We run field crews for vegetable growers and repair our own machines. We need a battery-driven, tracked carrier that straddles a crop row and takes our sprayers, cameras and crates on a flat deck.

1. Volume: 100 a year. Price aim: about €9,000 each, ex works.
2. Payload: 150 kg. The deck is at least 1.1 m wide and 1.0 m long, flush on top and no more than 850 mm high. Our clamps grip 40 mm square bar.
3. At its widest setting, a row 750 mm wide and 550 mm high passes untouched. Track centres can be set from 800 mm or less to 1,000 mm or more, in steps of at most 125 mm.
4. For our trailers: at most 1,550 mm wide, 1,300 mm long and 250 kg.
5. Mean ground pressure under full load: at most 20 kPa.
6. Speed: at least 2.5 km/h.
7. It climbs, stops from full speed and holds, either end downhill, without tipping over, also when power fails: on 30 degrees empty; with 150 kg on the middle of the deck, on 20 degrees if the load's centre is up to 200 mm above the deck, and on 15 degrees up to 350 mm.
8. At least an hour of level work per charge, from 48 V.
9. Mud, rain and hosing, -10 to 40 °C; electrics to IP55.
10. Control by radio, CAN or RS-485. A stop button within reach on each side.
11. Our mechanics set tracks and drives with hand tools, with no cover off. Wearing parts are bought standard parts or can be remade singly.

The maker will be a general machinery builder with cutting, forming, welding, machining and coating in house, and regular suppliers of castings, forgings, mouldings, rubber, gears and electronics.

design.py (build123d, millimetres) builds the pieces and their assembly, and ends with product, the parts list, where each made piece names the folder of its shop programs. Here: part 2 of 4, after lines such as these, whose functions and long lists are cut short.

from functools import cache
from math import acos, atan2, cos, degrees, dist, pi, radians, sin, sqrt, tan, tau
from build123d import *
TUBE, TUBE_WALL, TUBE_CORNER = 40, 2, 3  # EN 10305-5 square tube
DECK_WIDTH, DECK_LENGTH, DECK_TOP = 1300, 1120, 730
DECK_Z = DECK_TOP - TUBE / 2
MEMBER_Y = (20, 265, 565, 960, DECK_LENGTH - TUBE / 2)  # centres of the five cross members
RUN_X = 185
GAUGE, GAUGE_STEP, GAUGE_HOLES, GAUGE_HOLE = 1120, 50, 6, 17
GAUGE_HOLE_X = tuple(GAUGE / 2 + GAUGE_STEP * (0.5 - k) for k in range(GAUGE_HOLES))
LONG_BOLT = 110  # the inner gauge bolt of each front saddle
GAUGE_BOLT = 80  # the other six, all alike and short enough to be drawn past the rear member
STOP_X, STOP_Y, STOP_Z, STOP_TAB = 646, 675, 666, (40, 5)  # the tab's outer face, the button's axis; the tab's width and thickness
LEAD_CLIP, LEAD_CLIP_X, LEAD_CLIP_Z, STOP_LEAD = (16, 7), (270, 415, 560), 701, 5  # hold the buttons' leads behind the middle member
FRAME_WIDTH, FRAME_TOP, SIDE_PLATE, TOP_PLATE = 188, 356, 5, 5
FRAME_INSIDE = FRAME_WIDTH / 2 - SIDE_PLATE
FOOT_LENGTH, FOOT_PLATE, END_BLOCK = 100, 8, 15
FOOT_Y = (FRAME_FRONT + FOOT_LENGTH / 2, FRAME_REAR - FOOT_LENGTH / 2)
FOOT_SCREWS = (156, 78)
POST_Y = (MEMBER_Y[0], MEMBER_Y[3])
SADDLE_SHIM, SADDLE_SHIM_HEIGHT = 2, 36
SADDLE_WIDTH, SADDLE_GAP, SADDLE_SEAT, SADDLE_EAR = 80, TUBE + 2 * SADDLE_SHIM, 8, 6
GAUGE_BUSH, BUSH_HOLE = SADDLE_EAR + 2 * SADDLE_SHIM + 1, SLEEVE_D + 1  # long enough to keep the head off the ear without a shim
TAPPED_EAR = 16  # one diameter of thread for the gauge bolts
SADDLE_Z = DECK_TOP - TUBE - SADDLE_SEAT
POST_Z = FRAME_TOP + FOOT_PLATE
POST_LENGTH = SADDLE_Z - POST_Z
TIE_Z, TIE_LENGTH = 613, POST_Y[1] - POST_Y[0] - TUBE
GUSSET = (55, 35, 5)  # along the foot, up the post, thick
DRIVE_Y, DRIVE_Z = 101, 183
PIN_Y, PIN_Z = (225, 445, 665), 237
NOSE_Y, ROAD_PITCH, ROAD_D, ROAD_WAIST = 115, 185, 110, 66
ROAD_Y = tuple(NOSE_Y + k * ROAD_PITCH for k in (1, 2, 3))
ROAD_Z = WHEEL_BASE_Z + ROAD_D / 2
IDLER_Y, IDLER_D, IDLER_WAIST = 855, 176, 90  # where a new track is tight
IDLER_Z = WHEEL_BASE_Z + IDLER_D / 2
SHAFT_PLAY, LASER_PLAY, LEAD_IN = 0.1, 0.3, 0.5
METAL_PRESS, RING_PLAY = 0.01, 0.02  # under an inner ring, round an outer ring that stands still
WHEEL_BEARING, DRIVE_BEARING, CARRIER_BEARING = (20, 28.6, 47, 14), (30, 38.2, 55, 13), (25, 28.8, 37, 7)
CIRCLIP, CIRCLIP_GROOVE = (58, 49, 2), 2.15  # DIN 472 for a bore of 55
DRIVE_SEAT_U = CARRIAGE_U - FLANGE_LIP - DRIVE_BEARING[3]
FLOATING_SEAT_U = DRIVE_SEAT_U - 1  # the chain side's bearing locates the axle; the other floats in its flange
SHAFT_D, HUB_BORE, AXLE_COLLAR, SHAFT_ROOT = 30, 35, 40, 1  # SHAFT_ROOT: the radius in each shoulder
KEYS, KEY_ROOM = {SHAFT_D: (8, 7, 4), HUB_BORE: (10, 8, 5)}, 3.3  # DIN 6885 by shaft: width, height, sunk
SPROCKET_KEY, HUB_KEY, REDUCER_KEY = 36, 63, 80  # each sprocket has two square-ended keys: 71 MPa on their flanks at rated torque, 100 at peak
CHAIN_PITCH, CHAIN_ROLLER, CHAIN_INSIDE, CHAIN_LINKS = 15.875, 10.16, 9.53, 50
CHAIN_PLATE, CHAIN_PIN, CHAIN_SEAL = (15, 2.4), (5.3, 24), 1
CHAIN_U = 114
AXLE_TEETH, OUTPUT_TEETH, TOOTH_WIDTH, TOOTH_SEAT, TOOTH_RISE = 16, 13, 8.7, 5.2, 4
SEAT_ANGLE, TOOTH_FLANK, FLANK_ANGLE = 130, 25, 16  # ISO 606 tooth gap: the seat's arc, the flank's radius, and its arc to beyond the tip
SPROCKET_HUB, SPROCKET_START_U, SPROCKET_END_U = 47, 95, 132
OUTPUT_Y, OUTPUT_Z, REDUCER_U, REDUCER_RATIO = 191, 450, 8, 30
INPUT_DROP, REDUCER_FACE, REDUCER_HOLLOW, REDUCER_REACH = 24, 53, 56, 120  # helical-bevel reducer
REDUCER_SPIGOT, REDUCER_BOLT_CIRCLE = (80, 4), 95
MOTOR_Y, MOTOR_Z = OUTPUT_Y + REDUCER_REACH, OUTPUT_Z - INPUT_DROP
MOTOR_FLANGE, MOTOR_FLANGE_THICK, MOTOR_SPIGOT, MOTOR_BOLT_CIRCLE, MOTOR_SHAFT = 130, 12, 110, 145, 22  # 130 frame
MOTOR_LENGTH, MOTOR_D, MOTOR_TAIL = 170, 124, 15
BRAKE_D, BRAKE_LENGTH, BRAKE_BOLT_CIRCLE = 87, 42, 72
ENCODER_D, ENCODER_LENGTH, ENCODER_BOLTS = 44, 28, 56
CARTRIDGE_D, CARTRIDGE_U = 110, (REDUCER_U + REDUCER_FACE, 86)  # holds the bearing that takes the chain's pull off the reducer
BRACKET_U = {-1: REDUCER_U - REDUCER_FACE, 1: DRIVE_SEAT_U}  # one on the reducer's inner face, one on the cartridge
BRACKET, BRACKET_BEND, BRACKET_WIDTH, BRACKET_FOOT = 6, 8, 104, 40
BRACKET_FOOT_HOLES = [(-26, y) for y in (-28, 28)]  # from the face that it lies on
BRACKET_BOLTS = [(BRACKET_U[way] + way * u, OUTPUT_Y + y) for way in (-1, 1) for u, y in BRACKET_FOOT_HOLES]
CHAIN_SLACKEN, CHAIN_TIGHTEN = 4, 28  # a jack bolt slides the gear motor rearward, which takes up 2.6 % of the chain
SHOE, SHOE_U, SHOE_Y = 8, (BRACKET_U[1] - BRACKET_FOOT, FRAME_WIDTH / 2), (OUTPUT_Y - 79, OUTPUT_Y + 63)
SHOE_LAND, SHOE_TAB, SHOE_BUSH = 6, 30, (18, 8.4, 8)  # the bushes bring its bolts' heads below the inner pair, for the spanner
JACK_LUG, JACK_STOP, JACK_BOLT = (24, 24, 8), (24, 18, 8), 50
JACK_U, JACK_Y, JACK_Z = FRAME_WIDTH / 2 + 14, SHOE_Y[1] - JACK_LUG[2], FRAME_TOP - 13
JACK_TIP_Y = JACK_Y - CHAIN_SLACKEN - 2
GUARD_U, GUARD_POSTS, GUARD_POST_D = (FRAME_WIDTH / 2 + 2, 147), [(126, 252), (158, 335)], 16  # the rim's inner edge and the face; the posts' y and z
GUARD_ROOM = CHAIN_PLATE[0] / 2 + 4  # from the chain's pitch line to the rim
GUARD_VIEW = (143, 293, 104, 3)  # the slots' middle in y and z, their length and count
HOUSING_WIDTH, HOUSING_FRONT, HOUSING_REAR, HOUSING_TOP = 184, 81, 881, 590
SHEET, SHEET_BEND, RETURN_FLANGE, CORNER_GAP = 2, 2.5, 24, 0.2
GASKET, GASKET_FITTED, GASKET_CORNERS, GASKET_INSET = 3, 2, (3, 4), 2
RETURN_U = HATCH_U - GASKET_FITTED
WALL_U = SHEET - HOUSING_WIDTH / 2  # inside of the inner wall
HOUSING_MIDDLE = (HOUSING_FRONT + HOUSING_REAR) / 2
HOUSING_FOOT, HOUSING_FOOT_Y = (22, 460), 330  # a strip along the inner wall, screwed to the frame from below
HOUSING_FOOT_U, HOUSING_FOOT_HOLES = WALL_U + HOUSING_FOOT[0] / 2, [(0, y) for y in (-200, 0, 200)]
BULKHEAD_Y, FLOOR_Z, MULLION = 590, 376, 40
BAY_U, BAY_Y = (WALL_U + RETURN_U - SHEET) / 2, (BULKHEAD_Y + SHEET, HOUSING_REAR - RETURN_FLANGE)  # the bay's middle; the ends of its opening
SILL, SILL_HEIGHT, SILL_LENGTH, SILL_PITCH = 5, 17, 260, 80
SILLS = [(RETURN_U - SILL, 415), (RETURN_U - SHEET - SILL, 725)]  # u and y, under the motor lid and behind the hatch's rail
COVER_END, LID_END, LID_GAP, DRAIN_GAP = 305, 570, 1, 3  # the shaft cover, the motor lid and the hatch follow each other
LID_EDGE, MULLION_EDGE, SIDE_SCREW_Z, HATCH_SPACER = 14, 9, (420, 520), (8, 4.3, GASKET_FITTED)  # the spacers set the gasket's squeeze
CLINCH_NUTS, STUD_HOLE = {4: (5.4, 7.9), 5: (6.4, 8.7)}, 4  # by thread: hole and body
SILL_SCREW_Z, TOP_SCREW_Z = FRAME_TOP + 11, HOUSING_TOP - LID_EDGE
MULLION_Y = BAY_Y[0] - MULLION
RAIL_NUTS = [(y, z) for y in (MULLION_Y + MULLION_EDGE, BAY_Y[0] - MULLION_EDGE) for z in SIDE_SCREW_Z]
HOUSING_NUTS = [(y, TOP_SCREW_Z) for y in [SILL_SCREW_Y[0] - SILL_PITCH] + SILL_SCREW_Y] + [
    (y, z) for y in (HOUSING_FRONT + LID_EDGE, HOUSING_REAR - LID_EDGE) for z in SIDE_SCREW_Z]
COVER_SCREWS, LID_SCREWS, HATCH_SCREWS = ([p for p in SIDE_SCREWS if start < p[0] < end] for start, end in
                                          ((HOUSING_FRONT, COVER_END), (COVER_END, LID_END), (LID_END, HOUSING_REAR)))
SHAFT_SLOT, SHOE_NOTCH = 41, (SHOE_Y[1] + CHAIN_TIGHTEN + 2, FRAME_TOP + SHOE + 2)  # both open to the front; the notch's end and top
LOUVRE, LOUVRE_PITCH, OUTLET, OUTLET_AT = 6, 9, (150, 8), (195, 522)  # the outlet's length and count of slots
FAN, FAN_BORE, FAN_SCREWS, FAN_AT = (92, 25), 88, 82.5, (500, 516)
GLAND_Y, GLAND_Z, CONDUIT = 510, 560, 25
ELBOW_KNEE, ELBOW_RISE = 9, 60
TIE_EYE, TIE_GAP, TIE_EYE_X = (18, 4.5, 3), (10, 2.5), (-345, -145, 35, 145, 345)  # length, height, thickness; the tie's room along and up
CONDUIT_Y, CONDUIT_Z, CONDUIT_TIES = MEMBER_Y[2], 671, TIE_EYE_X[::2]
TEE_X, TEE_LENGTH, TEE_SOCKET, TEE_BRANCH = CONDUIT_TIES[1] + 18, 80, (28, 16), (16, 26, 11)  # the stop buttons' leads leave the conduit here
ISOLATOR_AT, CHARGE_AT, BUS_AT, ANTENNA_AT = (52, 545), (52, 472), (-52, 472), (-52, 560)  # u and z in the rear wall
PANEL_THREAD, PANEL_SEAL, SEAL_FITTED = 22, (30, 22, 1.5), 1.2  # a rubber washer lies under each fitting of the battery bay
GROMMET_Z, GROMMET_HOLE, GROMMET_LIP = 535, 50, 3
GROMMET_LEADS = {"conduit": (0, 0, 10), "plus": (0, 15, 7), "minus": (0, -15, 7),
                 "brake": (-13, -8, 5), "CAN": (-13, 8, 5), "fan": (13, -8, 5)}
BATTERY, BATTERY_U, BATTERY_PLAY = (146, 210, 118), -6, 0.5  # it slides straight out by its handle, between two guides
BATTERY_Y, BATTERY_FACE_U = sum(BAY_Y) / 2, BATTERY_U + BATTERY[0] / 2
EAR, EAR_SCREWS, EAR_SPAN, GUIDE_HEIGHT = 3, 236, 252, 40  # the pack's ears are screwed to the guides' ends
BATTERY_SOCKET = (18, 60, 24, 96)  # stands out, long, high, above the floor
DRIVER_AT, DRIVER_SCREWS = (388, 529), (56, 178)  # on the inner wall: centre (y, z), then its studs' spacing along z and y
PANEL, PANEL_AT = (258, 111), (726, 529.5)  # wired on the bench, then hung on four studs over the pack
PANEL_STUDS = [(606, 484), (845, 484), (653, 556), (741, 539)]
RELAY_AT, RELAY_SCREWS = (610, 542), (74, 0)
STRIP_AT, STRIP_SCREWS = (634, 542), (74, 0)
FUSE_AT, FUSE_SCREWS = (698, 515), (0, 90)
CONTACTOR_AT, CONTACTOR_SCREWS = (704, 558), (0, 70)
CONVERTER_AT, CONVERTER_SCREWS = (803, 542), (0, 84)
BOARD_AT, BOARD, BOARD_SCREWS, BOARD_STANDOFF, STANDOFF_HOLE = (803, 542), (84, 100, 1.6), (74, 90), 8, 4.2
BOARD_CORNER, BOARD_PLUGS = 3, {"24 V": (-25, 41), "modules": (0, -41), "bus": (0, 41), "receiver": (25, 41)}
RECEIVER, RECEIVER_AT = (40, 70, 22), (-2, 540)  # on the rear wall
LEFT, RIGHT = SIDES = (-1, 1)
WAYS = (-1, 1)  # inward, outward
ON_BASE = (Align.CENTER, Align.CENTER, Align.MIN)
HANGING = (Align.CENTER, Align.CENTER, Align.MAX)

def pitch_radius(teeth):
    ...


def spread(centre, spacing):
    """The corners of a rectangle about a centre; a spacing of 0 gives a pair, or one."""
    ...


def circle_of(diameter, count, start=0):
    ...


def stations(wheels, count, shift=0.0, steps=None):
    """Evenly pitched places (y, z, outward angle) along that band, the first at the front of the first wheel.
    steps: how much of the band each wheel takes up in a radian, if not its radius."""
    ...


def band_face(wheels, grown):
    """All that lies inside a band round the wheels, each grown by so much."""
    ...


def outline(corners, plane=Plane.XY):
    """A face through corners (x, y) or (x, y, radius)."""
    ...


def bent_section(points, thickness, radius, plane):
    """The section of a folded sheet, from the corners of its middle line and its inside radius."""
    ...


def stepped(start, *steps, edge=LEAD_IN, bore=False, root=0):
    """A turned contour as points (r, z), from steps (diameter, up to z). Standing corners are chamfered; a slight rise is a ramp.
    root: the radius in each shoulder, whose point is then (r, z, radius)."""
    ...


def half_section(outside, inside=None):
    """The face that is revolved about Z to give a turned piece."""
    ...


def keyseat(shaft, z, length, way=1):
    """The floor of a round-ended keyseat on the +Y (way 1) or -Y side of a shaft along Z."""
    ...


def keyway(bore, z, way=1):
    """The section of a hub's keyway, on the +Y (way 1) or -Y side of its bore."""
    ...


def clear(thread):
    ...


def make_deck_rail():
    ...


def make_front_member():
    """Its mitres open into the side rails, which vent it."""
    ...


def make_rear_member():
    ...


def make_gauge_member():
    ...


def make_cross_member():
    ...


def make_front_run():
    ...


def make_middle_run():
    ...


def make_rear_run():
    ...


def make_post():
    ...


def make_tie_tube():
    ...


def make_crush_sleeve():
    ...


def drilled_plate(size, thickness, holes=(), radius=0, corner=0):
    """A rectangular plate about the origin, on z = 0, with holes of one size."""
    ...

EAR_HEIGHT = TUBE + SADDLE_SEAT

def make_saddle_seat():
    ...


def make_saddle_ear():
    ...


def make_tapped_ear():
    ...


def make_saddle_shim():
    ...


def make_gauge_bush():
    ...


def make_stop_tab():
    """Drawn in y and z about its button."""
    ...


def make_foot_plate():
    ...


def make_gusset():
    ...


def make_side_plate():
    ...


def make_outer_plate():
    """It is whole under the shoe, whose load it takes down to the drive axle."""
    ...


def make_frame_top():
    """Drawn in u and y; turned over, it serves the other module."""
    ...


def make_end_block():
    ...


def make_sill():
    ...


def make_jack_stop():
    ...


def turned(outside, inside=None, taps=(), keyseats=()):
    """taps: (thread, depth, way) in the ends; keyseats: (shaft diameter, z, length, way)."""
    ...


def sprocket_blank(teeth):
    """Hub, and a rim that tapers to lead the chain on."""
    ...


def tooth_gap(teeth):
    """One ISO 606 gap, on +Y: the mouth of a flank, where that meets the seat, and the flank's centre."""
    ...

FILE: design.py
def chain_sprocket(teeth):
    mouth, heel, _ = tooth_gap(teeth)
    r = pitch_radius(teeth)
    with BuildSketch() as gap:
        with BuildLine():
            RadiusArc(heel, mouth, TOOTH_FLANK)
            Line(mouth, (0, r + CHAIN_PITCH))
            mirror(about=Plane.YZ)
            ThreePointArc(heel, (0, r - TOOTH_SEAT), (-heel[0], heel[1]))
        make_face()
    with BuildPart() as sprocket:
        revolve(half_section(*sprocket_blank(teeth)), Axis.Z)
        with BuildSketch(Plane.XY.offset(CHAIN_U)):
            with PolarLocations(0, teeth):
                add(gap.sketch)
        extrude(amount=TOOTH_WIDTH, both=True, mode=Mode.SUBTRACT)
        for way in WAYS:
            extrude(keyway(SHAFT_D, SPROCKET_START_U, way), SPROCKET_END_U - SPROCKET_START_U, mode=Mode.SUBTRACT)
    return sprocket.part


def make_axle_sprocket():
    return chain_sprocket(AXLE_TEETH)


def make_output_sprocket():
    return chain_sprocket(OUTPUT_TEETH)


CHAIN_PINS = stations([(DRIVE_Y, DRIVE_Z, pitch_radius(AXLE_TEETH)), (OUTPUT_Y, OUTPUT_Z, pitch_radius(OUTPUT_TEETH))], CHAIN_LINKS,
                      steps=[teeth * CHAIN_PITCH / tau for teeth in (AXLE_TEETH, OUTPUT_TEETH)])
OUTPUT_PHASE = degrees(max(CHAIN_PINS, key=lambda pin: pin[1])[2])  # turns a gap of the output sprocket under the top roller


def make_chain():
    """Roller chain, drawn in the machine's y and z."""
    pins, (height, plate) = [pin[:2] for pin in CHAIN_PINS], CHAIN_PLATE
    links = [Location(((a[0] + b[0]) / 2, (a[1] + b[1]) / 2), degrees(atan2(b[1] - a[1], b[0] - a[0]))) for a, b in zip(pins, pins[1:] + pins[:1])]
    with BuildSketch() as figure:
        Rectangle(CHAIN_PITCH, 0.7 * height)
        with GridLocations(CHAIN_PITCH, 0, 2, 1):
            Circle(height / 2)
    with BuildPart() as chain:
        with Locations(*pins):
            Cylinder(CHAIN_ROLLER / 2, CHAIN_INSIDE)
            Cylinder(CHAIN_PIN[0] / 2, CHAIN_PIN[1])
        for layer, start in enumerate((CHAIN_INSIDE / 2, CHAIN_INSIDE / 2 + plate + CHAIN_SEAL)):
            with BuildSketch(Plane.XY.offset(start), Plane.XY.offset(-start - plate)):
                with Locations(*links[layer::2]):
                    add(figure.sketch)
            extrude(amount=plate)
    return chain.part


GUARD_WHEELS = [(DRIVE_Y, DRIVE_Z, pitch_radius(AXLE_TEETH))] + [
    (OUTPUT_Y + travel, OUTPUT_Z, pitch_radius(OUTPUT_TEETH)) for travel in (CHAIN_TIGHTEN, -CHAIN_SLACKEN)]


def make_guard_post():
    return turned(stepped(0, (GUARD_POST_D, GUARD_U[1] - FRAME_WIDTH / 2)), taps=[(6, 16, 1)])


def make_chain_guard():
    """Drawn in the machine's y and z; turned over, it serves the other module. Its slots show the slack of both runs."""
    y, z, length, count = GUARD_VIEW
    with BuildPart() as guard:
        with BuildSketch():
            add(band_face(GUARD_WHEELS, GUARD_ROOM + SHEET))
            with Locations(*GUARD_POSTS):
                Circle(clear(6), mode=Mode.SUBTRACT)
            with Locations((y, z)):
                with GridLocations(0, LOUVRE_PITCH, 1, count):
                    SlotOverall(length, LOUVRE, mode=Mode.SUBTRACT)
        extrude(amount=SHEET)
    return guard.part


def make_guard_rim():
    """Drawn in the machine's y and z, about its middle; one bent strip, whose ends stand apart for the shoe's tab."""
    width = GUARD_U[1] - GUARD_U[0]
    with BuildPart() as rim:
        extrude(band_face(GUARD_WHEELS, GUARD_ROOM + SHEET) - band_face(GUARD_WHEELS, GUARD_ROOM), width / 2, both=True)
        with Locations((SHOE_Y[1] - SHOE_TAB, FRAME_TOP + SHOE / 2)):
            Box(2 * SHOE_TAB, SHOE + 2, 2 * width, mode=Mode.SUBTRACT)
    return rim.part


def round_key(shaft, length):
    """As it lies in its seat."""
    with BuildPart() as key:
        extrude(keyseat(shaft, 0, length), KEYS[shaft][1])
    return key.part


def make_hub_key():
    return round_key(HUB_BORE, HUB_KEY)


def make_reducer_key():
    return round_key(SHAFT_D, REDUCER_KEY)


def make_sprocket_key():
    width, height, sunk = KEYS[SHAFT_D]
    with BuildPart() as key:
        with Locations((0, SHAFT_D / 2 - sunk)):
            Box(width, height, SPROCKET_KEY, align=(Align.CENTER, Align.MIN, Align.CENTER))
    return key.part


# ================================================================ gear motor
REDUCER_HOLES = circle_of(REDUCER_BOLT_CIRCLE, 4, 45)
MOTOR_HOLES = circle_of(MOTOR_BOLT_CIRCLE, 4, 45)
BRAKE_HOLES = circle_of(BRAKE_BOLT_CIRCLE, 3, 90)
ENCODER_HOLES = spread((0, 0), (ENCODER_BOLTS, 0))
HOLLOW_D, GEAR_D, GEAR_WIDTH, CASE_WIDTH, CASE_TOP = 45, 110, 32, 88, 72
INPUT_SHAFT = (GEAR_D / 2 + 1, (36, 76), (44, 90), (36, REDUCER_REACH - 6))
CARTRIDGE = (stepped(CARTRIDGE_U[0], (CARTRIDGE_D, BRACKET_U[1]), (REDUCER_SPIGOT[0], CARTRIDGE_U[1])),
             stepped(CARTRIDGE_U[0], (REDUCER_SPIGOT[0] + 0.05, CARTRIDGE_U[0] + REDUCER_SPIGOT[1] + 0.5), (DRIVE_BEARING[2] + RING_PLAY, CARTRIDGE_U[1]), bore=True))


def make_reducer_bracket():
    """It lies on the reducer's inner face at x = 0, with its foot toward -X."""
    with BuildPart() as bracket:
        middle = [(-BRACKET_FOOT, FRAME_TOP + BRACKET / 2), (BRACKET / 2, FRAME_TOP + BRACKET / 2), (BRACKET / 2, OUTPUT_Z + BRACKET_WIDTH / 2)]
        extrude(bent_section(middle, BRACKET, BRACKET_BEND, Plane.XZ), BRACKET_WIDTH / 2, both=True)
        fillet(bracket.edges().filter_by(Axis.X).group_by(Axis.Z)[-1], 18)
        with BuildSketch(Plane.YZ):
            with Locations((0, OUTPUT_Z)):
                Circle((REDUCER_SPIGOT[0] + LASER_PLAY) / 2)
                with Locations(*REDUCER_HOLES):
                    Circle(clear(8))
        extrude(amount=BRACKET, mode=Mode.SUBTRACT)
        with BuildSketch(Plane.XY.offset(FRAME_TOP)):
            with Locations(*BRACKET_FOOT_HOLES):
                Circle(8 / 2)
        extrude(amount=BRACKET, mode=Mode.SUBTRACT)
    return bracket.part


SHOE_HOLES = BRACKET_BOLTS[2:]
JACK_HOLE = (0, JACK_Z - FRAME_TOP + JACK_LUG[1] / 2)


def make_shoe():
    """Drawn in u and y; turned over, it serves the other module. Its tab carries the jack's lug."""
    (inner, outer), (front, rear), tip = SHOE_U, SHOE_Y, JACK_U + JACK_LUG[0] / 2
    web = BRACKET_U[1] - SHOE_LAND
    with BuildPart() as shoe:
        with BuildSketch():
            add(outline([(web, front), (outer, front, 3), (outer, rear - SHOE_TAB, SHOE), (tip, rear - SHOE_TAB, 3), (tip, rear), (web, rear),
                         (inner, SHOE_HOLES[1][1] + 12, 10), (inner, SHOE_HOLES[0][1] - 12, 10)]))
            with Locations(*SHOE_HOLES):
                Circle(8 / 2, mode=Mode.SUBTRACT)
        extrude(amount=SHOE)
    return shoe.part


def make_shoe_web():
    """Drawn in y and z about the output shaft; it is screwed to the cartridge."""
    half, foot = BRACKET_WIDTH / 2, FRAME_TOP + SHOE - OUTPUT_Z
    front, rear = SHOE_Y[0] + SHOE_LAND - OUTPUT_Y, SHOE_Y[1] - SHOE_LAND - OUTPUT_Y
    with BuildPart() as web:
        with BuildSketch():
            add(outline([(front, foot), (rear, foot), (half, half, 18), (-half, half, 18)]))
            Circle((REDUCER_SPIGOT[0] + LASER_PLAY) / 2, mode=Mode.SUBTRACT)
            with Locations(*REDUCER_HOLES):
                Circle(clear(8), mode=Mode.SUBTRACT)
        extrude(amount=BRACKET)
    return web.part


def make_jack_lug():
    return drilled_plate(JACK_LUG[:2], JACK_LUG[2], [JACK_HOLE], 8 / 2)


def make_cartridge():
    """Centred on the reducer's spigot; the output shaft's bearing floats in its bore."""
    with BuildPart() as cartridge:
        revolve(half_section(*CARTRIDGE), Axis.Z)
        with Locations(*[(x, y, BRACKET_U[1]) for x, y in REDUCER_HOLES]):
            Hole(clear(8), BRACKET_U[1] - CARTRIDGE_U[0])
    return cartridge.part


def motor_square(plane):
    with BuildSketch(plane) as face:
        Rectangle(MOTOR_FLANGE, MOTOR_FLANGE)
        chamfer(face.vertices(), 8)
    return face.sketch


INPUT_PLANE = Plane((0, 0, -INPUT_DROP), x_dir=(1, 0, 0), z_dir=(0, 1, 0))


def make_reducer_case():
    """Output along X through the origin; the input lies a little under it, toward +Y."""
    start, *steps = INPUT_SHAFT
    with BuildPart() as case:
        extrude(outline([(-72, -78, 10), (92, -78, 10), (92, 36, 20), (48, CASE_TOP, 24), (-72, CASE_TOP, 24)], Plane.YZ), CASE_WIDTH / 2, both=True)
        with BuildSketch(Plane.YZ):
            Circle(58)
        extrude(amount=REDUCER_FACE, both=True)
        with BuildSketch(Plane.YZ):
            Circle(REDUCER_SPIGOT[0] / 2)
        extrude(amount=REDUCER_FACE + REDUCER_SPIGOT[1], both=True)
        with Locations(*[(0, -72, z) for z in range(-60, 41, 13)]):
            Box(CASE_WIDTH - 8, 8, 6, mode=Mode.SUBTRACT)  # cooling ribs
        with BuildSketch(INPUT_PLANE):
            Circle(42)
        extrude(amount=REDUCER_REACH)
        extrude(motor_square(INPUT_PLANE.offset(REDUCER_REACH)), -16)
        with BuildSketch(INPUT_PLANE.offset(REDUCER_REACH)):
            Circle(MOTOR_SPIGOT / 2)
        extrude(amount=-5, mode=Mode.SUBTRACT)
        with BuildSketch(INPUT_PLANE.offset(REDUCER_REACH)):
            with Locations(*MOTOR_HOLES):
                Circle(8 / 2)
        extrude(amount=-16, mode=Mode.SUBTRACT)
        for d, end in steps:
            with Locations(INPUT_PLANE.offset(start - 0.1)):
                Cylinder(d / 2 + 0.05, end - start + 0.2, align=ON_BASE, mode=Mode.SUBTRACT)
            start = end
        with Locations(INPUT_PLANE.offset(start)):
            Cylinder(steps[-1][0] / 2 + 0.05, REDUCER_REACH, align=ON_BASE, mode=Mode.SUBTRACT)
        with Locations(Plane.YZ):
            Cylinder(GEAR_D / 2 + 4, GEAR_WIDTH + 0.1, mode=Mode.SUBTRACT)
            Cylinder(HOLLOW_D / 2 + 0.05, 2 * REDUCER_REACH, mode=Mode.SUBTRACT)
        with BuildSketch(Plane.YZ.offset(REDUCER_FACE - 16), Plane.YZ.offset(-REDUCER_FACE)):
            with Locations(*REDUCER_HOLES):
                Circle(8 / 2)
        extrude(amount=16, mode=Mode.SUBTRACT)
    return case.part


def make_reducer_output():
    """The hollow shaft with its gear."""
    with BuildPart() as gear:
        revolve(half_section(stepped(-REDUCER_HOLLOW, (HOLLOW_D, -GEAR_WIDTH / 2), (GEAR_D, GEAR_WIDTH / 2), (HOLLOW_D, REDUCER_HOLLOW)),
                             stepped(-REDUCER_HOLLOW, (SHAFT_D, REDUCER_HOLLOW), edge=SHAFT_ROOT, bore=True)), Axis.Z)
        extrude(keyway(SHAFT_D, 0), REDUCER_HOLLOW, both=True, mode=Mode.SUBTRACT)
    return gear.part


def make_reducer_input():
    """Its keyed sleeve, at +Z, takes the motor's shaft."""
    with BuildPart() as pinion:
        revolve(half_section(stepped(*INPUT_SHAFT)), Axis.Z)
        with BuildSketch(Plane.XY.offset(INPUT_SHAFT[-1][1])):
            Circle(MOTOR_SHAFT / 2)
            Rectangle(6, MOTOR_SHAFT / 2 + 2.8, align=(Align.CENTER, Align.MIN))
        extrude(amount=-52, mode=Mode.SUBTRACT)
    return pinion.part


ROTOR = stepped(-55, (MOTOR_SHAFT, 0), (25, 24), (62, MOTOR_LENGTH - 40), (20, MOTOR_LENGTH - 2), (MOTOR_TAIL, MOTOR_LENGTH + BRAKE_LENGTH + ENCODER_LENGTH - 6))
MOTOR_BOX, MOTOR_BOX_Z = (24, 26, 40), 80  # where the leads leave the motor, from its flange


def make_motor():
    """Along Z from its flange; the lead outlet is on +X."""
    with BuildPart() as motor:
        extrude(motor_square(Plane.XY), MOTOR_FLANGE_THICK)
        Cylinder(MOTOR_SPIGOT / 2 - 0.02, 4, align=HANGING)
        Cylinder(MOTOR_D / 2, MOTOR_LENGTH, align=ON_BASE)
        with BuildSketch(Plane.XY.offset(24)):
            with PolarLocations(MOTOR_D / 2, 24, start_angle=7.5):
                Rectangle(14, 9)
        extrude(amount=MOTOR_LENGTH - 48, mode=Mode.SUBTRACT)  # cooling fins
        with Locations((MOTOR_D / 2, 0, MOTOR_BOX_Z)):
            Box(*MOTOR_BOX)
        revolve(half_section(stepped(-5, (25.1, 23.9), (63, MOTOR_LENGTH - 39.9), (20.1, MOTOR_LENGTH + 1), edge=0.01)), Axis.Z, mode=Mode.SUBTRACT)
        with Locations(*MOTOR_HOLES):
            Hole(clear(8))
        with Locations(*[(x, y, MOTOR_LENGTH) for x, y in BRAKE_HOLES]):
            Hole(4 / 2, 14)
    return motor.part


def tail_section(z):
    """The flatted tail of the motor's shaft."""
    with BuildSketch(Plane.XY.offset(z)) as section:
        Circle(MOTOR_TAIL / 2)
        split(bisect_by=Plane.XZ.offset(1.5 - MOTOR_TAIL / 2))
    return section.sketch


def make_rotor():
    with BuildPart() as rotor:
        revolve(half_section(ROTOR), Axis.Z)
        with Locations((0, MOTOR_SHAFT / 2, -30)):
            Box(6, 5, 40)
        with Locations((0, MOTOR_TAIL - 1.5, MOTOR_LENGTH)):
            Box(MOTOR_TAIL, MOTOR_TAIL, MOTOR_LENGTH, align=ON_BASE, mode=Mode.SUBTRACT)
    return rotor.part


def make_brake():
    with BuildPart() as brake:
        revolve(half_section(stepped(0, (BRAKE_D, BRAKE_LENGTH), edge=1), stepped(0, (32, 5), (62, 13), (32, BRAKE_LENGTH), bore=True)), Axis.Z)
        with Locations(*BRAKE_HOLES):
            Hole(clear(4))
        with Locations(*[(x, y, BRAKE_LENGTH) for x, y in ENCODER_HOLES]):
            Hole(3 / 2, 10)
    return brake.part


def make_brake_disc():
    with BuildPart() as disc:
        revolve(half_section(stepped(1, (28, 5.1), (60, 12.9), (28, 22))), Axis.Z)
        extrude(tail_section(0), BRAKE_LENGTH, mode=Mode.SUBTRACT)
    return disc.part


def make_encoder():
    with BuildPart() as encoder:
        with BuildSketch():
            SlotCenterToCenter(ENCODER_BOLTS, 12)
        extrude(amount=2)
        Cylinder(ENCODER_D / 2, ENCODER_LENGTH, align=ON_BASE)
        revolve(half_section(stepped(-1, (22.1, 9.9), (37, 12.1), (22.1, ENCODER_LENGTH - 3), edge=0.01)), Axis.Z, mode=Mode.SUBTRACT)
        with Locations(*ENCODER_HOLES):
            Hole(clear(3))
    return encoder.part


def make_encoder_disc():
    with BuildPart() as disc:
        revolve(half_section(stepped(1, (22, 10), (36, 12), (22, ENCODER_LENGTH - 5), edge=0.3)), Axis.Z)
        extrude(tail_section(0), ENCODER_LENGTH, mode=Mode.SUBTRACT)
    return disc.part


def ring(outside, bore, thickness):
    with BuildPart() as piece:
        Cylinder(outside / 2, thickness, align=ON_BASE)
        Hole(bore / 2)
    return piece.part


# ================================================================ housing
def on_studs(centre, spacing):
    """The studs (y, z) of a unit that hangs on an upright sheet, from their spacing along its own x and y."""
    return spread(centre, spacing[::-1])


WALL_STUDS = on_studs(DRIVER_AT, DRIVER_SCREWS) + PANEL_STUDS


@cache
def housing(fittings):
    """Top, inner wall and ends folded from one blank; the outer side is open, with return flanges for the lids.
    It is lowered over the gear motor and stays on the frame."""
    # Corner seams and mitres are TIG welded shut and dressed to R1, and flanges and holes deburred by hand, before coating; drawn as they leave the brake
    half, zone = SHEET / 2, SHEET + SHEET_BEND
    inner, top, front, rear = -HOUSING_WIDTH / 2, HOUSING_TOP, HOUSING_FRONT, HOUSING_REAR
    with BuildPart() as box:
        across = [(inner + half, FRAME_TOP), (inner + half, top - half), (RETURN_U - half, top - half), (RETURN_U - half, top - RETURN_FLANGE)]
        extrude(bent_section(across, SHEET, SHEET_BEND, Plane.XZ.offset(-HOUSING_MIDDLE)), (rear - front) / 2 - zone, both=True)
        along = [(front + half, FRAME_TOP), (front + half, top - half), (rear - half, top - half), (rear - half, FRAME_TOP)]
        extrude(bent_section(along, SHEET, SHEET_BEND, Plane.YZ.offset(inner + zone)), RETURN_U - inner - 2 * zone, dir=(1, 0, 0))
        with Locations((inner + half, HOUSING_MIDDLE, FRAME_TOP)):
            Box(SHEET, rear - front - 2 * (SHEET + CORNER_GAP), top - zone - FRAME_TOP, align=ON_BASE)
        for y, way in ((front, 1), (rear, -1)):
            end = [(inner, y + way * half), (RETURN_U - half, y + way * half), (RETURN_U - half, y + way * RETURN_FLANGE)]
            extrude(bent_section(end, SHEET, SHEET_BEND, Plane.XY.offset(FRAME_TOP)), top - zone - FRAME_TOP, dir=(0, 0, 1))
            with BuildSketch(Plane.YZ.offset(RETURN_U)):
                with Locations((y + way * RETURN_FLANGE / 2, top - RETURN_FLANGE / 2)):
                    Rectangle(2 * RETURN_FLANGE, 2 * CORNER_GAP, rotation=-45 * way)
            extrude(amount=-SHEET, mode=Mode.SUBTRACT)  # the flanges meet in a mitre
        with BuildSketch(Plane.YZ.offset(RETURN_U)):
            with Locations(*HOUSING_NUTS):
                Circle(CLINCH_NUTS[4][0] / 2)
        extrude(amount=-SHEET, mode=Mode.SUBTRACT)
        with BuildSketch(Plane.YZ.offset(inner)):
            with Locations((GLAND_Y, GLAND_Z)):
                Circle(CONDUIT / 2 + 0.25)
            with Locations(*WALL_STUDS):
                Circle(STUD_HOLE / 2)
        extrude(amount=SHEET, mode=Mode.SUBTRACT)
        with BuildSketch(Plane.XZ.offset(-rear)):
            with Locations(*fittings):
                Circle(PANEL_THREAD / 2 + 0.25)
        extrude(amount=SHEET, mode=Mode.SUBTRACT)
    return box.part


def make_right_housing():
    return housing((ISOLATOR_AT, CHARGE_AT, BUS_AT, ANTENNA_AT))


def make_left_housing():
    with BuildPart() as box:
        add(mirror(housing((ISOLATOR_AT, CHARGE_AT)), Plane.YZ, mode=Mode.PRIVATE))
    return box.part


def make_housing_foot():
    return drilled_plate(HOUSING_FOOT, SHEET, HOUSING_FOOT_HOLES, CLINCH_NUTS[5][0] / 2)


LINER_WIDTH = RETURN_U - SHEET - WALL_U - 2 * CORNER_GAP


def make_bay_liner():
    """Bulkhead and raised floor of the battery bay, about the bay's middle; it is seam welded into the housing all round."""
    half, top, rear = SHEET / 2, HOUSING_TOP - SHEET, HOUSING_REAR - SHEET
    with BuildPart() as liner:
        middle = [(BULKHEAD_Y + half, top), (BULKHEAD_Y + half, FLOOR_Z - half), (rear, FLOOR_Z - half)]
        extrude(bent_section(middle, SHEET, SHEET_BEND, Plane.YZ), LINER_WIDTH / 2, both=True)
        fillet(liner.edges().filter_by(Axis.Y).group_by(Axis.Z)[-1] + liner.edges().filter_by(Axis.Z).group_by(Axis.Y)[-1], SHEET_BEND)
        with Locations(Plane.XZ.offset(-BULKHEAD_Y) * Pos(0, GROMMET_Z)):
            Hole(GROMMET_HOLE / 2, 2 * SHEET)
    return liner.part


def make_hatch_rail():
    """Drawn in the machine's y and z: the post and the bottom rail that close the gasket's seat round the bay's opening."""
    top = HOUSING_TOP - RETURN_FLANGE
    with BuildPart() as rail:
        with BuildSketch():
            add(outline([(MULLION_Y, FRAME_TOP), (BAY_Y[1], FRAME_TOP), (BAY_Y[1], FLOOR_Z), (BAY_Y[0], FLOOR_Z, SHEET_BEND), (BAY_Y[0], top), (MULLION_Y, top)]))
            with Locations(*RAIL_NUTS):
                Circle(CLINCH_NUTS[4][0] / 2, mode=Mode.SUBTRACT)
            with Locations(*[p for p in HATCH_SCREWS if p[1] == SILL_SCREW_Z]):
                Circle(clear(4), mode=Mode.SUBTRACT)
        extrude(amount=SHEET)
    return rail.part


def make_battery_guide():
    """Drawn in u and y beside the pack's middle. Its bend leads the pack in, and its end takes the pack's ear."""
    side, seat = BATTERY[1] / 2 + BATTERY_PLAY + SHEET / 2, BATTERY_FACE_U - EAR - SHEET / 2
    with BuildPart() as guide:
        extrude(bent_section([(WALL_U + 12, side), (seat, side), (seat, EAR_SPAN / 2)], SHEET, SHEET_BEND, Plane.XY), GUIDE_HEIGHT / 2, both=True)
        with Locations(Plane.YZ.offset(seat) * Pos(EAR_SCREWS / 2, 0)):
            Hole(CLINCH_NUTS[5][0] / 2, SHEET)
    return guide.part


def lid_face(start, end, bottom, screws):
    """In the machine's y and z; turned over, each lid serves the other module."""
    with BuildSketch() as face:
        with Locations(((start + end) / 2, (bottom + HOUSING_TOP) / 2)):
            RectangleRounded(end - start, HOUSING_TOP - bottom, SHEET + SHEET_BEND)
        with Locations(*screws):
            Circle(clear(4), mode=Mode.SUBTRACT)
    return face.sketch

def make_shaft_cover():
    """It slides off rearward from behind the chain, once the motor lid is off. The cooling air leaves through it."""
    (notch, top), end = SHOE_NOTCH, OUTPUT_Y + CHAIN_TIGHTEN
    with BuildPart() as cover:
        with BuildSketch():
            add(lid_face(HOUSING_FRONT, COVER_END, FRAME_TOP + DRAIN_GAP, COVER_SCREWS))
            with Locations(((HOUSING_FRONT + end) / 2, OUTPUT_Z)):
                SlotCenterToCenter(end - HOUSING_FRONT, SHAFT_SLOT, mode=Mode.SUBTRACT)
            with Locations((HOUSING_FRONT, FRAME_TOP)):
                RectangleRounded(2 * (notch - HOUSING_FRONT), 2 * (top - FRAME_TOP), SHEET, mode=Mode.SUBTRACT)
            with Locations(OUTLET_AT):
                with GridLocations(0, LOUVRE_PITCH, 1, OUTLET[1]):
                    SlotOverall(OUTLET[0], LOUVRE, mode=Mode.SUBTRACT)
        extrude(amount=SHEET)
    return cover.part


FAN_HOLES = spread((0, 0), (FAN_SCREWS, FAN_SCREWS))


def make_motor_lid():
    """Carries the fan, behind slots that no finger passes."""
    with BuildPart() as lid:
        with BuildSketch():
            add(lid_face(COVER_END + LID_GAP, LID_END, FRAME_TOP + DRAIN_GAP, LID_SCREWS))
            with Locations(FAN_AT):
                with Locations(*FAN_HOLES):
                    Circle(clear(4), mode=Mode.SUBTRACT)
                for z in (k * LOUVRE_PITCH for k in range(-4, 5)):
                    with Locations((0, z)):
                        SlotOverall(round(sqrt(FAN_BORE ** 2 - 4 * z ** 2)), LOUVRE, mode=Mode.SUBTRACT)
        extrude(amount=SHEET)
    return lid.part


def make_battery_hatch():
    with BuildPart() as hatch:
        extrude(lid_face(LID_END + LID_GAP, HOUSING_REAR, FRAME_TOP + LID_GAP, HATCH_SCREWS), SHEET, dir=(0, 0, 1))
    return hatch.part


def make_hatch_gasket():
    """A closed frame on the flat of the flanges and the rail."""
    zone = SHEET + SHEET_BEND
    outside = (LID_END + LID_GAP + GASKET_INSET, HOUSING_REAR - zone, FRAME_TOP + GASKET_INSET, HOUSING_TOP - zone)
    opening = (*BAY_Y, FLOOR_Z, HOUSING_TOP - RETURN_FLANGE)
    with BuildPart() as gasket:
        with BuildSketch():
            for (y0, y1, z0, z1), corner, mode in ((outside, GASKET_CORNERS[1], Mode.ADD), (opening, GASKET_CORNERS[0], Mode.SUBTRACT)):
                with Locations(((y0 + y1) / 2, (z0 + z1) / 2)):
                    RectangleRounded(y1 - y0, z1 - z0, corner, mode=mode)
            with Locations(*HATCH_SCREWS):
                Circle(HATCH_SPACER[0] / 2, mode=Mode.SUBTRACT)
        extrude(amount=GASKET)
    return gasket.part


def make_fan():
    """Along Z from the face that lies on the lid."""
    side, depth = FAN
    with BuildPart() as fan:
        add(drilled_plate((side, side), depth, FAN_HOLES, clear(4), corner=4))
        Hole(FAN_BORE / 2)
        with Locations((0, 0, 3)):
            Cylinder(20, depth - 3, align=ON_BASE)
        with Locations((0, 0, depth)):
            with PolarLocations(0, 2, start_angle=45, angular_range=180):
                Box(FAN_BORE + 2, 4, 3, align=HANGING)  # struts
        with Locations((0, 0, depth / 2 - 1)):
            with PolarLocations(FAN_BORE / 4 + 8, 7):
                Box(FAN_BORE / 2 - 22, 20, 1.5, rotation=(40, 0, 0))  # blades
    return fan.part


def make_conduit_elbow():
    """45 degree conduit fitting: its M25 thread points to -Z, the conduit leaves toward +Y and +Z."""
    knee = Plane((0, 0, ELBOW_KNEE), x_dir=(1, 0, 0), z_dir=(0, 1, 1))
    with BuildPart() as elbow:
        with BuildSketch():
            RegularPolygon(17, 6, major_radius=False)
        extrude(amount=5)
        Cylinder(15, ELBOW_KNEE, align=ON_BASE)
        with Locations(knee):
            Cylinder(15.5, 26, align=ON_BASE)
            Sphere(14.5)
        split(bisect_by=Plane.XY)
        Cylinder(CONDUIT / 2, 10, align=HANGING)
        with Locations(knee.origin):
            Cylinder(10, 30, align=HANGING, mode=Mode.SUBTRACT)
            Sphere(10.5, mode=Mode.SUBTRACT)
        with Locations(knee.offset(4)):
            Cylinder(CONDUIT / 2 + 0.2, 26, align=ON_BASE, mode=Mode.SUBTRACT)
    return elbow.part


def make_conduit_tee():
    """Along X, with its branch toward +Y; the middle tie sits in its waist."""
    (socket, deep), (branch, reach, bore), end = TEE_SOCKET, TEE_BRANCH, TEE_LENGTH / 2
    with BuildPart() as tee:
        with Locations(Plane.YZ):
            Cylinder(CONDUIT / 2 + 0.3, TEE_LENGTH)
            with Locations((0, 0, end - deep / 2), (0, 0, deep / 2 - end)):
                Cylinder(socket / 2, deep)
        with Locations(Plane.ZX):
            Cylinder(branch / 2, reach, align=ON_BASE)
            Cylinder(bore / 2, reach, align=ON_BASE, mode=Mode.SUBTRACT)
        with Locations(Plane.YZ):
            Cylinder(10, TEE_LENGTH, mode=Mode.SUBTRACT)
            with Locations((0, 0, end), (0, 0, -end)):
                Cylinder(CONDUIT / 2 + 0.2, 2 * (deep - 2), mode=Mode.SUBTRACT)
    return tee.part


def make_lead_clip():
    """On its adhesive pad at z = 0; the lead runs along X."""
    side, height = LEAD_CLIP
    with BuildPart() as clip:
        Box(side, side, 1, align=ON_BASE)
        Box(side / 2, STOP_LEAD + 3, height + 1, align=ON_BASE)
        with Locations(Plane.YZ * Pos(0, height - STOP_LEAD / 2 - 0.5)):
            Hole(STOP_LEAD / 2 + 0.2)
    return clip.part


def make_lock_nut(thread):
    with BuildPart() as nut:
        with BuildSketch():
            RegularPolygon(thread / 2 + 3.5, 6, major_radius=False)
            Circle(thread / 2, mode=Mode.SUBTRACT)
        extrude(amount=5)
    return nut.part


def make_stop_button():
    return turned(stepped(-38, (20, -16), (PANEL_THREAD, 0), (30, 10), (20, 18), (40, 32), edge=1))


def make_isolator():
    """Its neck passes the wall from inside; the key stands on it."""
    with BuildPart() as switch:
        revolve(half_section(stepped(-36, (48, 0), (PANEL_THREAD, 14), (12, 22))), Axis.Z)
        with Locations((0, 0, 20)):
            Box(5, 19, 16, align=ON_BASE)
        with Locations((-13, 0, -36), (13, 0, -36)):
            Cylinder(4, 10, align=HANGING)
    return switch.part


def make_panel_socket():
    return turned(stepped(-24, (18, -14), (PANEL_THREAD, 0), (30, 3), (25, 16)))


def make_antenna():
    return turned(stepped(-14, (PANEL_THREAD, 0), (46, 16), edge=1))


def make_tie_eye():
    """It hangs from the member's underside, at z = 0; the tie lies on its bridge."""
    (length, height, thick), (gap, room) = TIE_EYE, TIE_GAP
    corners = [(length / 2, 0), (length / 2, -height), (-length / 2, -height), (-length / 2, 0),
               (-gap / 2, 0), (-gap / 2, -room), (gap / 2, -room), (gap / 2, 0)]
    with BuildPart() as eye:
        extrude(outline(corners, Plane.XZ), thick / 2, both=True)
    return eye.part


def make_cable_tie():
    """Drawn in the machine's y and z, round the conduit and the bridge of an eye, whose edges it touches."""
    bridge_z = DECK_TOP - TUBE - (TIE_EYE[1] + TIE_GAP[1]) / 2
    wheels = [(CONDUIT_Y, CONDUIT_Z, CONDUIT / 2 + 0.3), (CONDUIT_Y, bridge_z, 1.77)]
    with BuildPart() as tie:
        extrude(band_face(wheels, 1.3) - band_face(wheels, 0), 2.4, both=True)
        with Locations((CONDUIT_Y + CONDUIT / 2 + 3.5, CONDUIT_Z)):
            Box(5, 7, 8)
    return tie.part


# ================================================================ electrics
def make_battery():
    """Its face, toward +X, has the plug, a handle that stands out over a recess, and two ears."""
    face, (out, *socket, socket_z) = BATTERY[0] / 2, BATTERY_SOCKET
    with BuildPart() as battery:
        Box(*BATTERY, align=ON_BASE)
        chamfer(battery.faces().sort_by(Axis.X)[0].edges(), 4)
        with Locations((face - EAR / 2, 0, GUIDE_HEIGHT / 2)):
            Box(EAR, EAR_SPAN, GUIDE_HEIGHT - 4)
        with Locations(*[Plane.YZ.offset(face) * Pos(way * EAR_SCREWS / 2, GUIDE_HEIGHT / 2) for way in WAYS]):
            Hole(clear(5), EAR)
        with Locations((face, 0, 50)):
            Box(30, 110, 50, mode=Mode.SUBTRACT)
        with BuildSketch(Plane.XY.offset(50)):
            with Locations((face, 0)):
                RectangleRounded(2 * out, 130, 12)
                RectangleRounded(2 * out - 14, 110, 5, mode=Mode.SUBTRACT)
            split(bisect_by=Plane.YZ.offset(face))
        extrude(amount=8, both=True)  # handle
        with Locations((face + out / 2, 0, socket_z)):
            Box(out, *socket)  # one keyed plug, for power and charge
    return battery.part


UNIT_HOLES = [hole for unit in ((STRIP_AT, STRIP_SCREWS), (FUSE_AT, FUSE_SCREWS), (CONTACTOR_AT, CONTACTOR_SCREWS)) for hole in on_studs(*unit)]
RELAY_HOLES, CONVERTER_HOLES, BOARD_HOLES = on_studs(RELAY_AT, RELAY_SCREWS), on_studs(CONVERTER_AT, CONVERTER_SCREWS), on_studs(BOARD_AT, BOARD_SCREWS)
PANEL_FITS = ((UNIT_HOLES + RELAY_HOLES + CONVERTER_HOLES, STUD_HOLE), (BOARD_HOLES, STANDOFF_HOLE))


def make_panel():
    """Drawn in the machine's y and z, with the holes of both modules' units. It lies flat on the inner wall, and passes their heat to it."""
    with BuildPart() as panel:
        with BuildSketch():
            with Locations(PANEL_AT):
                RectangleRounded(*PANEL, 3)
            for places, d in (*PANEL_FITS, (PANEL_STUDS, 2 * clear(4))):
                with Locations(*places):
                    Circle(d / 2, mode=Mode.SUBTRACT)
        extrude(amount=SHEET)
    return panel.part


def make_grommet():
    """A split cable seal, drawn about the sheet that it sits in."""
    lip, half = GROMMET_HOLE + 2 * GROMMET_LIP, SHEET / 2
    with BuildPart() as grommet:
        revolve(half_section(stepped(-half - GROMMET_LIP, (lip, -half), (GROMMET_HOLE, half), (lip, half + GROMMET_LIP))), Axis.Z)
        for u, z, d in GROMMET_LEADS.values():
            with Locations((u, z)):
                Hole(d / 2)
    return grommet.part


UNIT_BASE, DRIVER_HEIGHT, RELAY_HEIGHT, STRIP_HEIGHT = 4, 52, 60, 24  # the first is the thickness of the units' mounting feet


def make_driver():
    """Potted; a row of sealed plugs between its cooling fins."""
    with BuildPart() as driver:
        add(drilled_plate((72, 190), UNIT_BASE, spread((0, 0), DRIVER_SCREWS), clear(4), corner=3))
        Box(72, 164, DRIVER_HEIGHT - 6, align=ON_BASE)
        with Locations(*[(way * x, 0, DRIVER_HEIGHT - 6) for way in WAYS for x in (14, 22, 30)]):
            Box(5, 164, 36, mode=Mode.SUBTRACT)
        Box(18, 150, DRIVER_HEIGHT, align=ON_BASE)
    return driver.part


def make_safety_relay():
    with BuildPart() as relay:
        add(drilled_plate((84, 23), UNIT_BASE, spread((0, 0), RELAY_SCREWS), clear(4), corner=2))
        Box(62, 23, RELAY_HEIGHT, align=ON_BASE)
    return relay.part


def make_contactor():
    with BuildPart() as contactor:
        add(drilled_plate((22, 84), UNIT_BASE, spread((0, 0), CONTACTOR_SCREWS), clear(4), corner=8))
        Cylinder(26, 46, align=ON_BASE)
        with GridLocations(0, 26, 1, 2):
            Cylinder(4, 54, align=ON_BASE)
    return contactor.part


def make_fuse():
    with BuildPart() as fuse:
        add(drilled_plate((32, 104), UNIT_BASE, spread((0, 0), FUSE_SCREWS), clear(4), corner=3))
        Box(32, 76, 20, align=ON_BASE)
        Box(18, 30, 28, align=ON_BASE)
        with GridLocations(0, 52, 1, 2):
            Cylinder(4, 34, align=ON_BASE)
    return fuse.part


def make_terminal_strip():
    with BuildPart() as strip:
        add(drilled_plate((84, 20), UNIT_BASE, spread((0, 0), STRIP_SCREWS), clear(4), corner=2))
        Box(62, 20, STRIP_HEIGHT, align=ON_BASE)
        with Locations((0, 0, STRIP_HEIGHT)):
            with GridLocations(5, 0, 12, 1):
                Box(3, 5, 6, mode=Mode.SUBTRACT)
    return strip.part


def make_converter():
    with BuildPart() as converter:
        add(drilled_plate((30, 96), UNIT_BASE, spread((0, 0), CONVERTER_SCREWS), clear(4), corner=4))
        Box(72, 72, 32, align=ON_BASE)
        with Locations((0, 0, 32)):
            with GridLocations(0, 8, 1, 8):
                Box(72, 4, 12, mode=Mode.SUBTRACT)
    return converter.part


def make_receiver():
    with BuildPart() as receiver:
        Box(*RECEIVER, align=ON_BASE)
        fillet(receiver.edges().filter_by(Axis.Z), 3)
    return receiver.part


def make_controller_board():
    return drilled_plate(BOARD[:2], BOARD[2], spread((0, 0), BOARD_SCREWS), 3.2 / 2, corner=BOARD_CORNER)


# ================================================================ standard parts
HEX_HEADS = {8: (13, 5.3), 10: (16, 6.4), 12: (18, 7.5), 16: (24, 10)}  # across flats, height
CAP_HEADS = {3: (5.5, 2.5), 4: (7, 3), 5: (8.5, 4), 6: (10, 5), 8: (13, 6), 10: (16, 8)}  # diameter, key
BUTTON_HEADS = {4: (7.6, 2.2, 2.5)}  # diameter, height, key
NYLON_NUTS = {4: (7, 3.2, 5), 12: (18, 10.8, 14.4)}  # across flats, height of the hexagon, height
PIN_WASHER = (30, 17, 3)
WIDE_M12, WIDE_M10, WIDE_M8, WIDE_M6 = (37, 13, 3), (30, 10.5, 2.5), (24, 8.4, 2), (18, 6.4, 1.6)


def hex_blank(flats, height):
    with BuildPart() as blank:
        with BuildSketch():
            RegularPolygon(flats / 2, 6, major_radius=False)
        extrude(amount=height)
        corner, cut = flats * 0.58, flats * 0.06
        revolve(half_section([(flats / 2, 0), (corner, cut), (corner, height - cut), (flats / 2, height)]), Axis.Z, mode=Mode.INTERSECT)
    return blank.part


def make_hex_bolt(d, length):
    with BuildPart() as bolt:
        add(hex_blank(*HEX_HEADS[d]))
        revolve(half_section([(d / 2 - 0.6, -length), (d / 2, 0.6 - length), (d / 2, 0)]), Axis.Z)
    return bolt.part


def socket_screw(d, length, head, key, depth):
    with BuildPart() as screw:
        revolve(half_section([(d / 2 - 0.4, -length), (d / 2, 0.4 - length), (d / 2, 0), *head]), Axis.Z)
        with BuildSketch(Plane.XY.offset(head[-1][1] if head else 0)):
            RegularPolygon(key / 2, 6, major_radius=False)
        extrude(amount=-depth, mode=Mode.SUBTRACT)
    return screw.part


def make_cap_screw(d, length):
    head, key = CAP_HEADS[d]
    return socket_screw(d, length, [(head / 2, 0), (head / 2, 0.9 * d), (head / 2 - 0.1 * d, d)], key, 0.55 * d)


def make_button_screw(d, length):
    head, height, key = BUTTON_HEADS[d]
    return socket_screw(d, length, [(head / 2, 0), (head / 2, 0.15 * height), (0.45 * head, 0.4 * height), (0.22 * head, height)], key, 0.6 * height)


def make_countersunk_screw():
    with BuildPart() as screw:
        revolve(half_section([(2.1, -25), (2.5, -24.6), (2.5, -3.1), (5.6, 0)]), Axis.Z)
        with BuildSketch():
            RegularPolygon(3 / 2, 6, major_radius=False)
        extrude(amount=-2.3, mode=Mode.SUBTRACT)
    return screw.part


def make_set_screw():
    return socket_screw(8, 10, [], 4, 3.9)


def make_nylon_nut(d):
    flats, hexagon, height = NYLON_NUTS[d]
    with BuildPart() as nut:
        add(hex_blank(flats, hexagon))
        revolve(half_section([(0.47 * flats, hexagon), (0.4 * flats, height)]), Axis.Z)
        Hole(d / 2)
    return nut.part


def make_thin_nut():
    with BuildPart() as nut:
        add(hex_blank(HEX_HEADS[8][0], 4))
        Hole(8 / 2)
    return nut.part


def make_clinch_nut(d):
    hole, body = CLINCH_NUTS[d]
    return turned([(hole / 2, -0.9), (hole / 2, 0), (body / 2, 0), (body / 2, 2)], [(d / 2, -0.9), (d / 2, 2)])


def make_stud():
    return turned([(STUD_HOLE / 2, 0), (STUD_HOLE / 2, 11.5), (STUD_HOLE / 2 - 0.5, 12)])


def make_circlip():
    with BuildPart() as clip:
        add(ring(*CIRCLIP))
        with Locations((CIRCLIP[0] / 2, 0)):
            Box(CIRCLIP[0] / 2, 12, 2 * CIRCLIP[2], mode=Mode.SUBTRACT)
    return clip.part


def make_inner_ring(bearing, corner=0):
    """corner: the chamfer of its bore, where the shaft's shoulder has a radius."""
    if not corner:
        return ring(bearing[1], bearing[0], bearing[3])
    return turned([(bearing[1] / 2, 0), (bearing[1] / 2, bearing[3])], stepped(0, (bearing[0], bearing[3]), edge=corner, bore=True))


def make_outer_ring(bearing):
    return ring(bearing[2], bearing[1] + 0.1, bearing[3])


# ================================================================ placing
ALONG = Location(Plane.YZ)  # a piece drawn in y and z
TO_FRONT, TO_REAR = Rot(90, 0, 0), Rot(-90, 0, 0)  # a piece's +Z toward -y or +y
COUNT = {}  # copies of each piece


def at(side, u=0, y=0, z=0):
    return Pos(side * (GAUGE / 2 + u), y, z)


def across(side, u, y, z, way=1, phase=0):
    """A piece's +Z outward (way 1) or inward (-1), turned about the x axis by phase."""
    return at(side, u, y, z) * Rot(phase, 0, 0) * Rot(0, 90 * side * way, 0)


def upright(side, u, thickness, way=1):
    """A plate drawn in y and z, standing from way * u away from the track's middle."""
    return at(side, way * (u + thickness / 2)) * Pos(-thickness / 2, 0, 0) * ALONG


def facing(side):
    """Turns a piece's +X outward."""
    return Rot(0, 0, 90 - 90 * side)


def on_motor(side, z=0):
    """Along the motor's shaft, from its flange; +X up."""
    return at(side, REDUCER_U, MOTOR_Y + z, MOTOR_Z) * TO_REAR * Rot(0, 0, -90)


def on_panel(side, spot, u=0):
    return across(side, WALL_U + SHEET + u, *spot)


def on_rear_wall(side, spot, y=0):
    return at(side, spot[0], HOUSING_REAR + y, spot[1]) * TO_REAR


def on_gland(side):
    return across(side, -HOUSING_WIDTH / 2, GLAND_Y, GLAND_Z, -1, phase=ELBOW_RISE)


def copies(name, piece, places):
    COUNT[name] = len(places)
    return [place * piece for place in places]


def both(name, piece, places):
    """The copies of the left module, then those of the right."""
    return copies(name, piece, [place for side in SIDES for place in places(side)])


WHEELS = [(y, ROAD_Z) for y in ROAD_Y] + [(IDLER_Y, IDLER_Z)]
PINS = [(y, PIN_Z) for y in PIN_Y]
NOSE, DRIVE, OUTPUT = (NOSE_Y, ROAD_Z), (DRIVE_Y, DRIVE_Z), (OUTPUT_Y, OUTPUT_Z)
CHAIN_SHAFTS = ((DRIVE, 0), (OUTPUT, OUTPUT_PHASE))
POST_ENDS = [Pos(0, POST_Y[0], 0), Pos(0, POST_Y[1], 0) * Rot(0, 0, 180)]  # -Y faces out of the machine
EARS = [(BATTERY_Y + way * EAR_SCREWS / 2, FLOOR_Z + GUIDE_HEIGHT / 2) for way in WAYS]
BOARD_U = BOARD_STANDOFF - SHEET
BOLT_STANDS = GAUGE_BUSH - SADDLE_SHIM - SADDLE_EAR - 1  # a gauge bolt is clear of its saddle when drawn by its length less this


def drive_bearing_places(side):
    return [across(side, -FLOATING_SEAT_U, *DRIVE, -1), across(side, DRIVE_SEAT_U, *DRIVE), across(side, DRIVE_SEAT_U, *OUTPUT)]


def shaft_end_places(side):
    return [across(side, SPROCKET_END_U, *DRIVE), across(side, SPROCKET_END_U, *OUTPUT), across(side, REDUCER_U - REDUCER_HOLLOW, *OUTPUT, -1)]


def gauge_bolt_places(side):
    return [at(side, way * GAUGE_STEP / 2) * end * Pos(0, -TUBE / 2 - GAUGE_BUSH, DECK_Z) * TO_FRONT for end in POST_ENDS for way in WAYS]


def on_stop_tab(side, x=0, way=1):
    return across(side, STOP_X + x - GAUGE / 2, STOP_Y, STOP_Z, way)


def under_top(side, spots, drop=0):
    """The gear motor's bolts and what they clamp, from the frame top's underside."""
    return [at(side, *p, FRAME_TOP - TOP_PLATE - drop) * Rot(180, 0, 0) for p in spots]


if __name__ == "__main__":
    assembly = Compound(children=[
        *copies("Front member", make_front_member(), [Pos(0, MEMBER_Y[0], DECK_Z)]),  # Front member
        *copies("Rear member", make_rear_member(), [Pos(0, MEMBER_Y[4], DECK_Z) * Rot(0, 0, 180)]),  # Rear member
        *copies("Gauge member", make_gauge_member(), [Pos(0, MEMBER_Y[3], DECK_Z)]),  # Gauge member
        *copies("Cross member", make_cross_member(), [Pos(0, y, DECK_Z) for y in MEMBER_Y[1:3]]),  # Cross member
        *both("Deck rail", make_deck_rail(), lambda s: [Pos(s * (DECK_WIDTH - TUBE) / 2, DECK_LENGTH / 2, DECK_Z) * Rot(0, 0, 90 * s)]),  # Deck rail
        *both("Front run", make_front_run(), lambda s: [Pos(s * RUN_X, sum(MEMBER_Y[0:2]) / 2, DECK_Z) * Rot(0, 0, 90)]),  # Front run
        *both("Middle run", make_middle_run(), lambda s: [Pos(s * RUN_X, sum(MEMBER_Y[1:3]) / 2, DECK_Z) * Rot(0, 0, 90)]),  # Middle run
        *both("Rear run", make_rear_run(), lambda s: [Pos(s * RUN_X, sum(MEMBER_Y[2:4]) / 2, DECK_Z) * Rot(0, 0, 90)]),  # Rear run
        *copies("Crush sleeve", make_crush_sleeve(), [Pos(s * x, y - TUBE / 2, DECK_Z) * TO_REAR for y in POST_Y for s in SIDES for x in GAUGE_HOLE_X]),  # Crush sleeve
        *copies("Tie eye", make_tie_eye(), [Pos(x, MEMBER_Y[2], DECK_TOP - TUBE) for x in TIE_EYE_X]),  # Tie eye
        *copies("Cable tie", make_cable_tie(), [Pos(x, 0, 0) * ALONG for x in CONDUIT_TIES]),  # Cable tie
        *copies("Conduit tee", make_conduit_tee(), [Pos(TEE_X, CONDUIT_Y, CONDUIT_Z)]),  # Conduit tee
        *both("Lead clip", make_lead_clip(), lambda s: [Pos(s * x, MEMBER_Y[2] + TUBE / 2, LEAD_CLIP_Z) * TO_REAR for x in LEAD_CLIP_X]),  # Lead clip
        *both("Stop tab", make_stop_tab(), lambda s: [Pos(0, STOP_Y, STOP_Z) * upright(s, STOP_X - STOP_TAB[1] - GAUGE / 2, STOP_TAB[1])]),  # Stop tab
        *both("Stop button", make_stop_button(), lambda s: [on_stop_tab(s)]),  # Stop button
        *both("Stop button nut", make_lock_nut(PANEL_THREAD), lambda s: [on_stop_tab(s, -STOP_TAB[1], -1)]),  # Stop button nut

        *both("Post", make_post(), lambda s: [at(s, z=POST_Z + POST_LENGTH / 2) * e * Rot(0, 0, -90) * Rot(0, 90, 0) for e in POST_ENDS]),  # Post
        *both("Tie tube", make_tie_tube(), lambda s: [at(s, 0, sum(POST_Y) / 2, TIE_Z) * Rot(0, 0, 90)]),  # Tie tube
        *both("Foot plate", make_foot_plate(), lambda s: [at(s, 0, y, FRAME_TOP) for y in FOOT_Y]),  # Foot plate
        *both("Gusset", make_gusset(), lambda s: [at(s, 0, y, POST_Z) * facing(w) * Pos(TUBE / 2, GUSSET[2] / 2) * TO_FRONT for y in POST_Y for w in WAYS]),  # Gusset
        *both("Saddle seat", make_saddle_seat(), lambda s: [at(s, 0, y, SADDLE_Z) for y in POST_Y]),  # Saddle seat
        *both("Saddle ear", make_saddle_ear(), lambda s: [at(s) * e * Pos(0, -SADDLE_GAP / 2, SADDLE_Z + EAR_HEIGHT / 2) * TO_FRONT for e in POST_ENDS]),  # Saddle ear
        *both("Tapped ear", make_tapped_ear(), lambda s: [at(s) * e * Pos(0, SADDLE_GAP / 2 + TAPPED_EAR, SADDLE_Z + EAR_HEIGHT / 2) * TO_FRONT for e in POST_ENDS]),  # Tapped ear
        *both("Saddle shim", make_saddle_shim(), lambda s: [at(s) * e * Pos(0, SADDLE_GAP / 2, DECK_TOP - TUBE + SADDLE_SHIM_HEIGHT / 2) * TO_FRONT for e in POST_ENDS]),  # Saddle shim
        *both("Gauge bush", make_gauge_bush(), lambda s: [p * Pos(0, 0, -GAUGE_BUSH) for p in gauge_bolt_places(s)]),  # Gauge bush
        *both("Long gauge bolt", make_hex_bolt(16, LONG_BOLT), lambda s: gauge_bolt_places(s)[:1]),  # Long gauge bolt
        *both("Gauge bolt", make_hex_bolt(16, GAUGE_BOLT), lambda s: gauge_bolt_places(s)[1:]),  # Gauge bolt
        *both("Foot screw", make_cap_screw(10, 20), lambda s: [at(s, *p, POST_Z) for y in FOOT_Y for p in spread((0, y), FOOT_SCREWS)]),  # Foot screw

        *both("Side plate", make_side_plate(), lambda s: [upright(s, FRAME_INSIDE, SIDE_PLATE, -1)]),  # Side plate
        *both("Outer plate", make_outer_plate(), lambda s: [upright(s, FRAME_INSIDE, SIDE_PLATE)]),  # Outer plate
        *both("Frame top", make_frame_top(), lambda s: [at(s, z=FRAME_TOP - TOP_PLATE / 2) * Rot(0, 90 - 90 * s, 0) * Pos(0, 0, -TOP_PLATE / 2)]),  # Frame top
        *both("End block", make_end_block(), lambda s: [at(s, 0, y, FRAME_TOP - END_BLOCK) for y in FOOT_Y]),  # End block
        *both("Sill", make_sill(), lambda s: [Pos(0, y, FRAME_TOP + SILL_HEIGHT / 2) * upright(s, u, SILL) for u, y in SILLS]),  # Sill
        *both("Jack stop", make_jack_stop(), lambda s: [at(s, (FRAME_WIDTH + JACK_STOP[0]) / 2, JACK_TIP_Y, JACK_Z) * TO_FRONT]),  # Jack stop
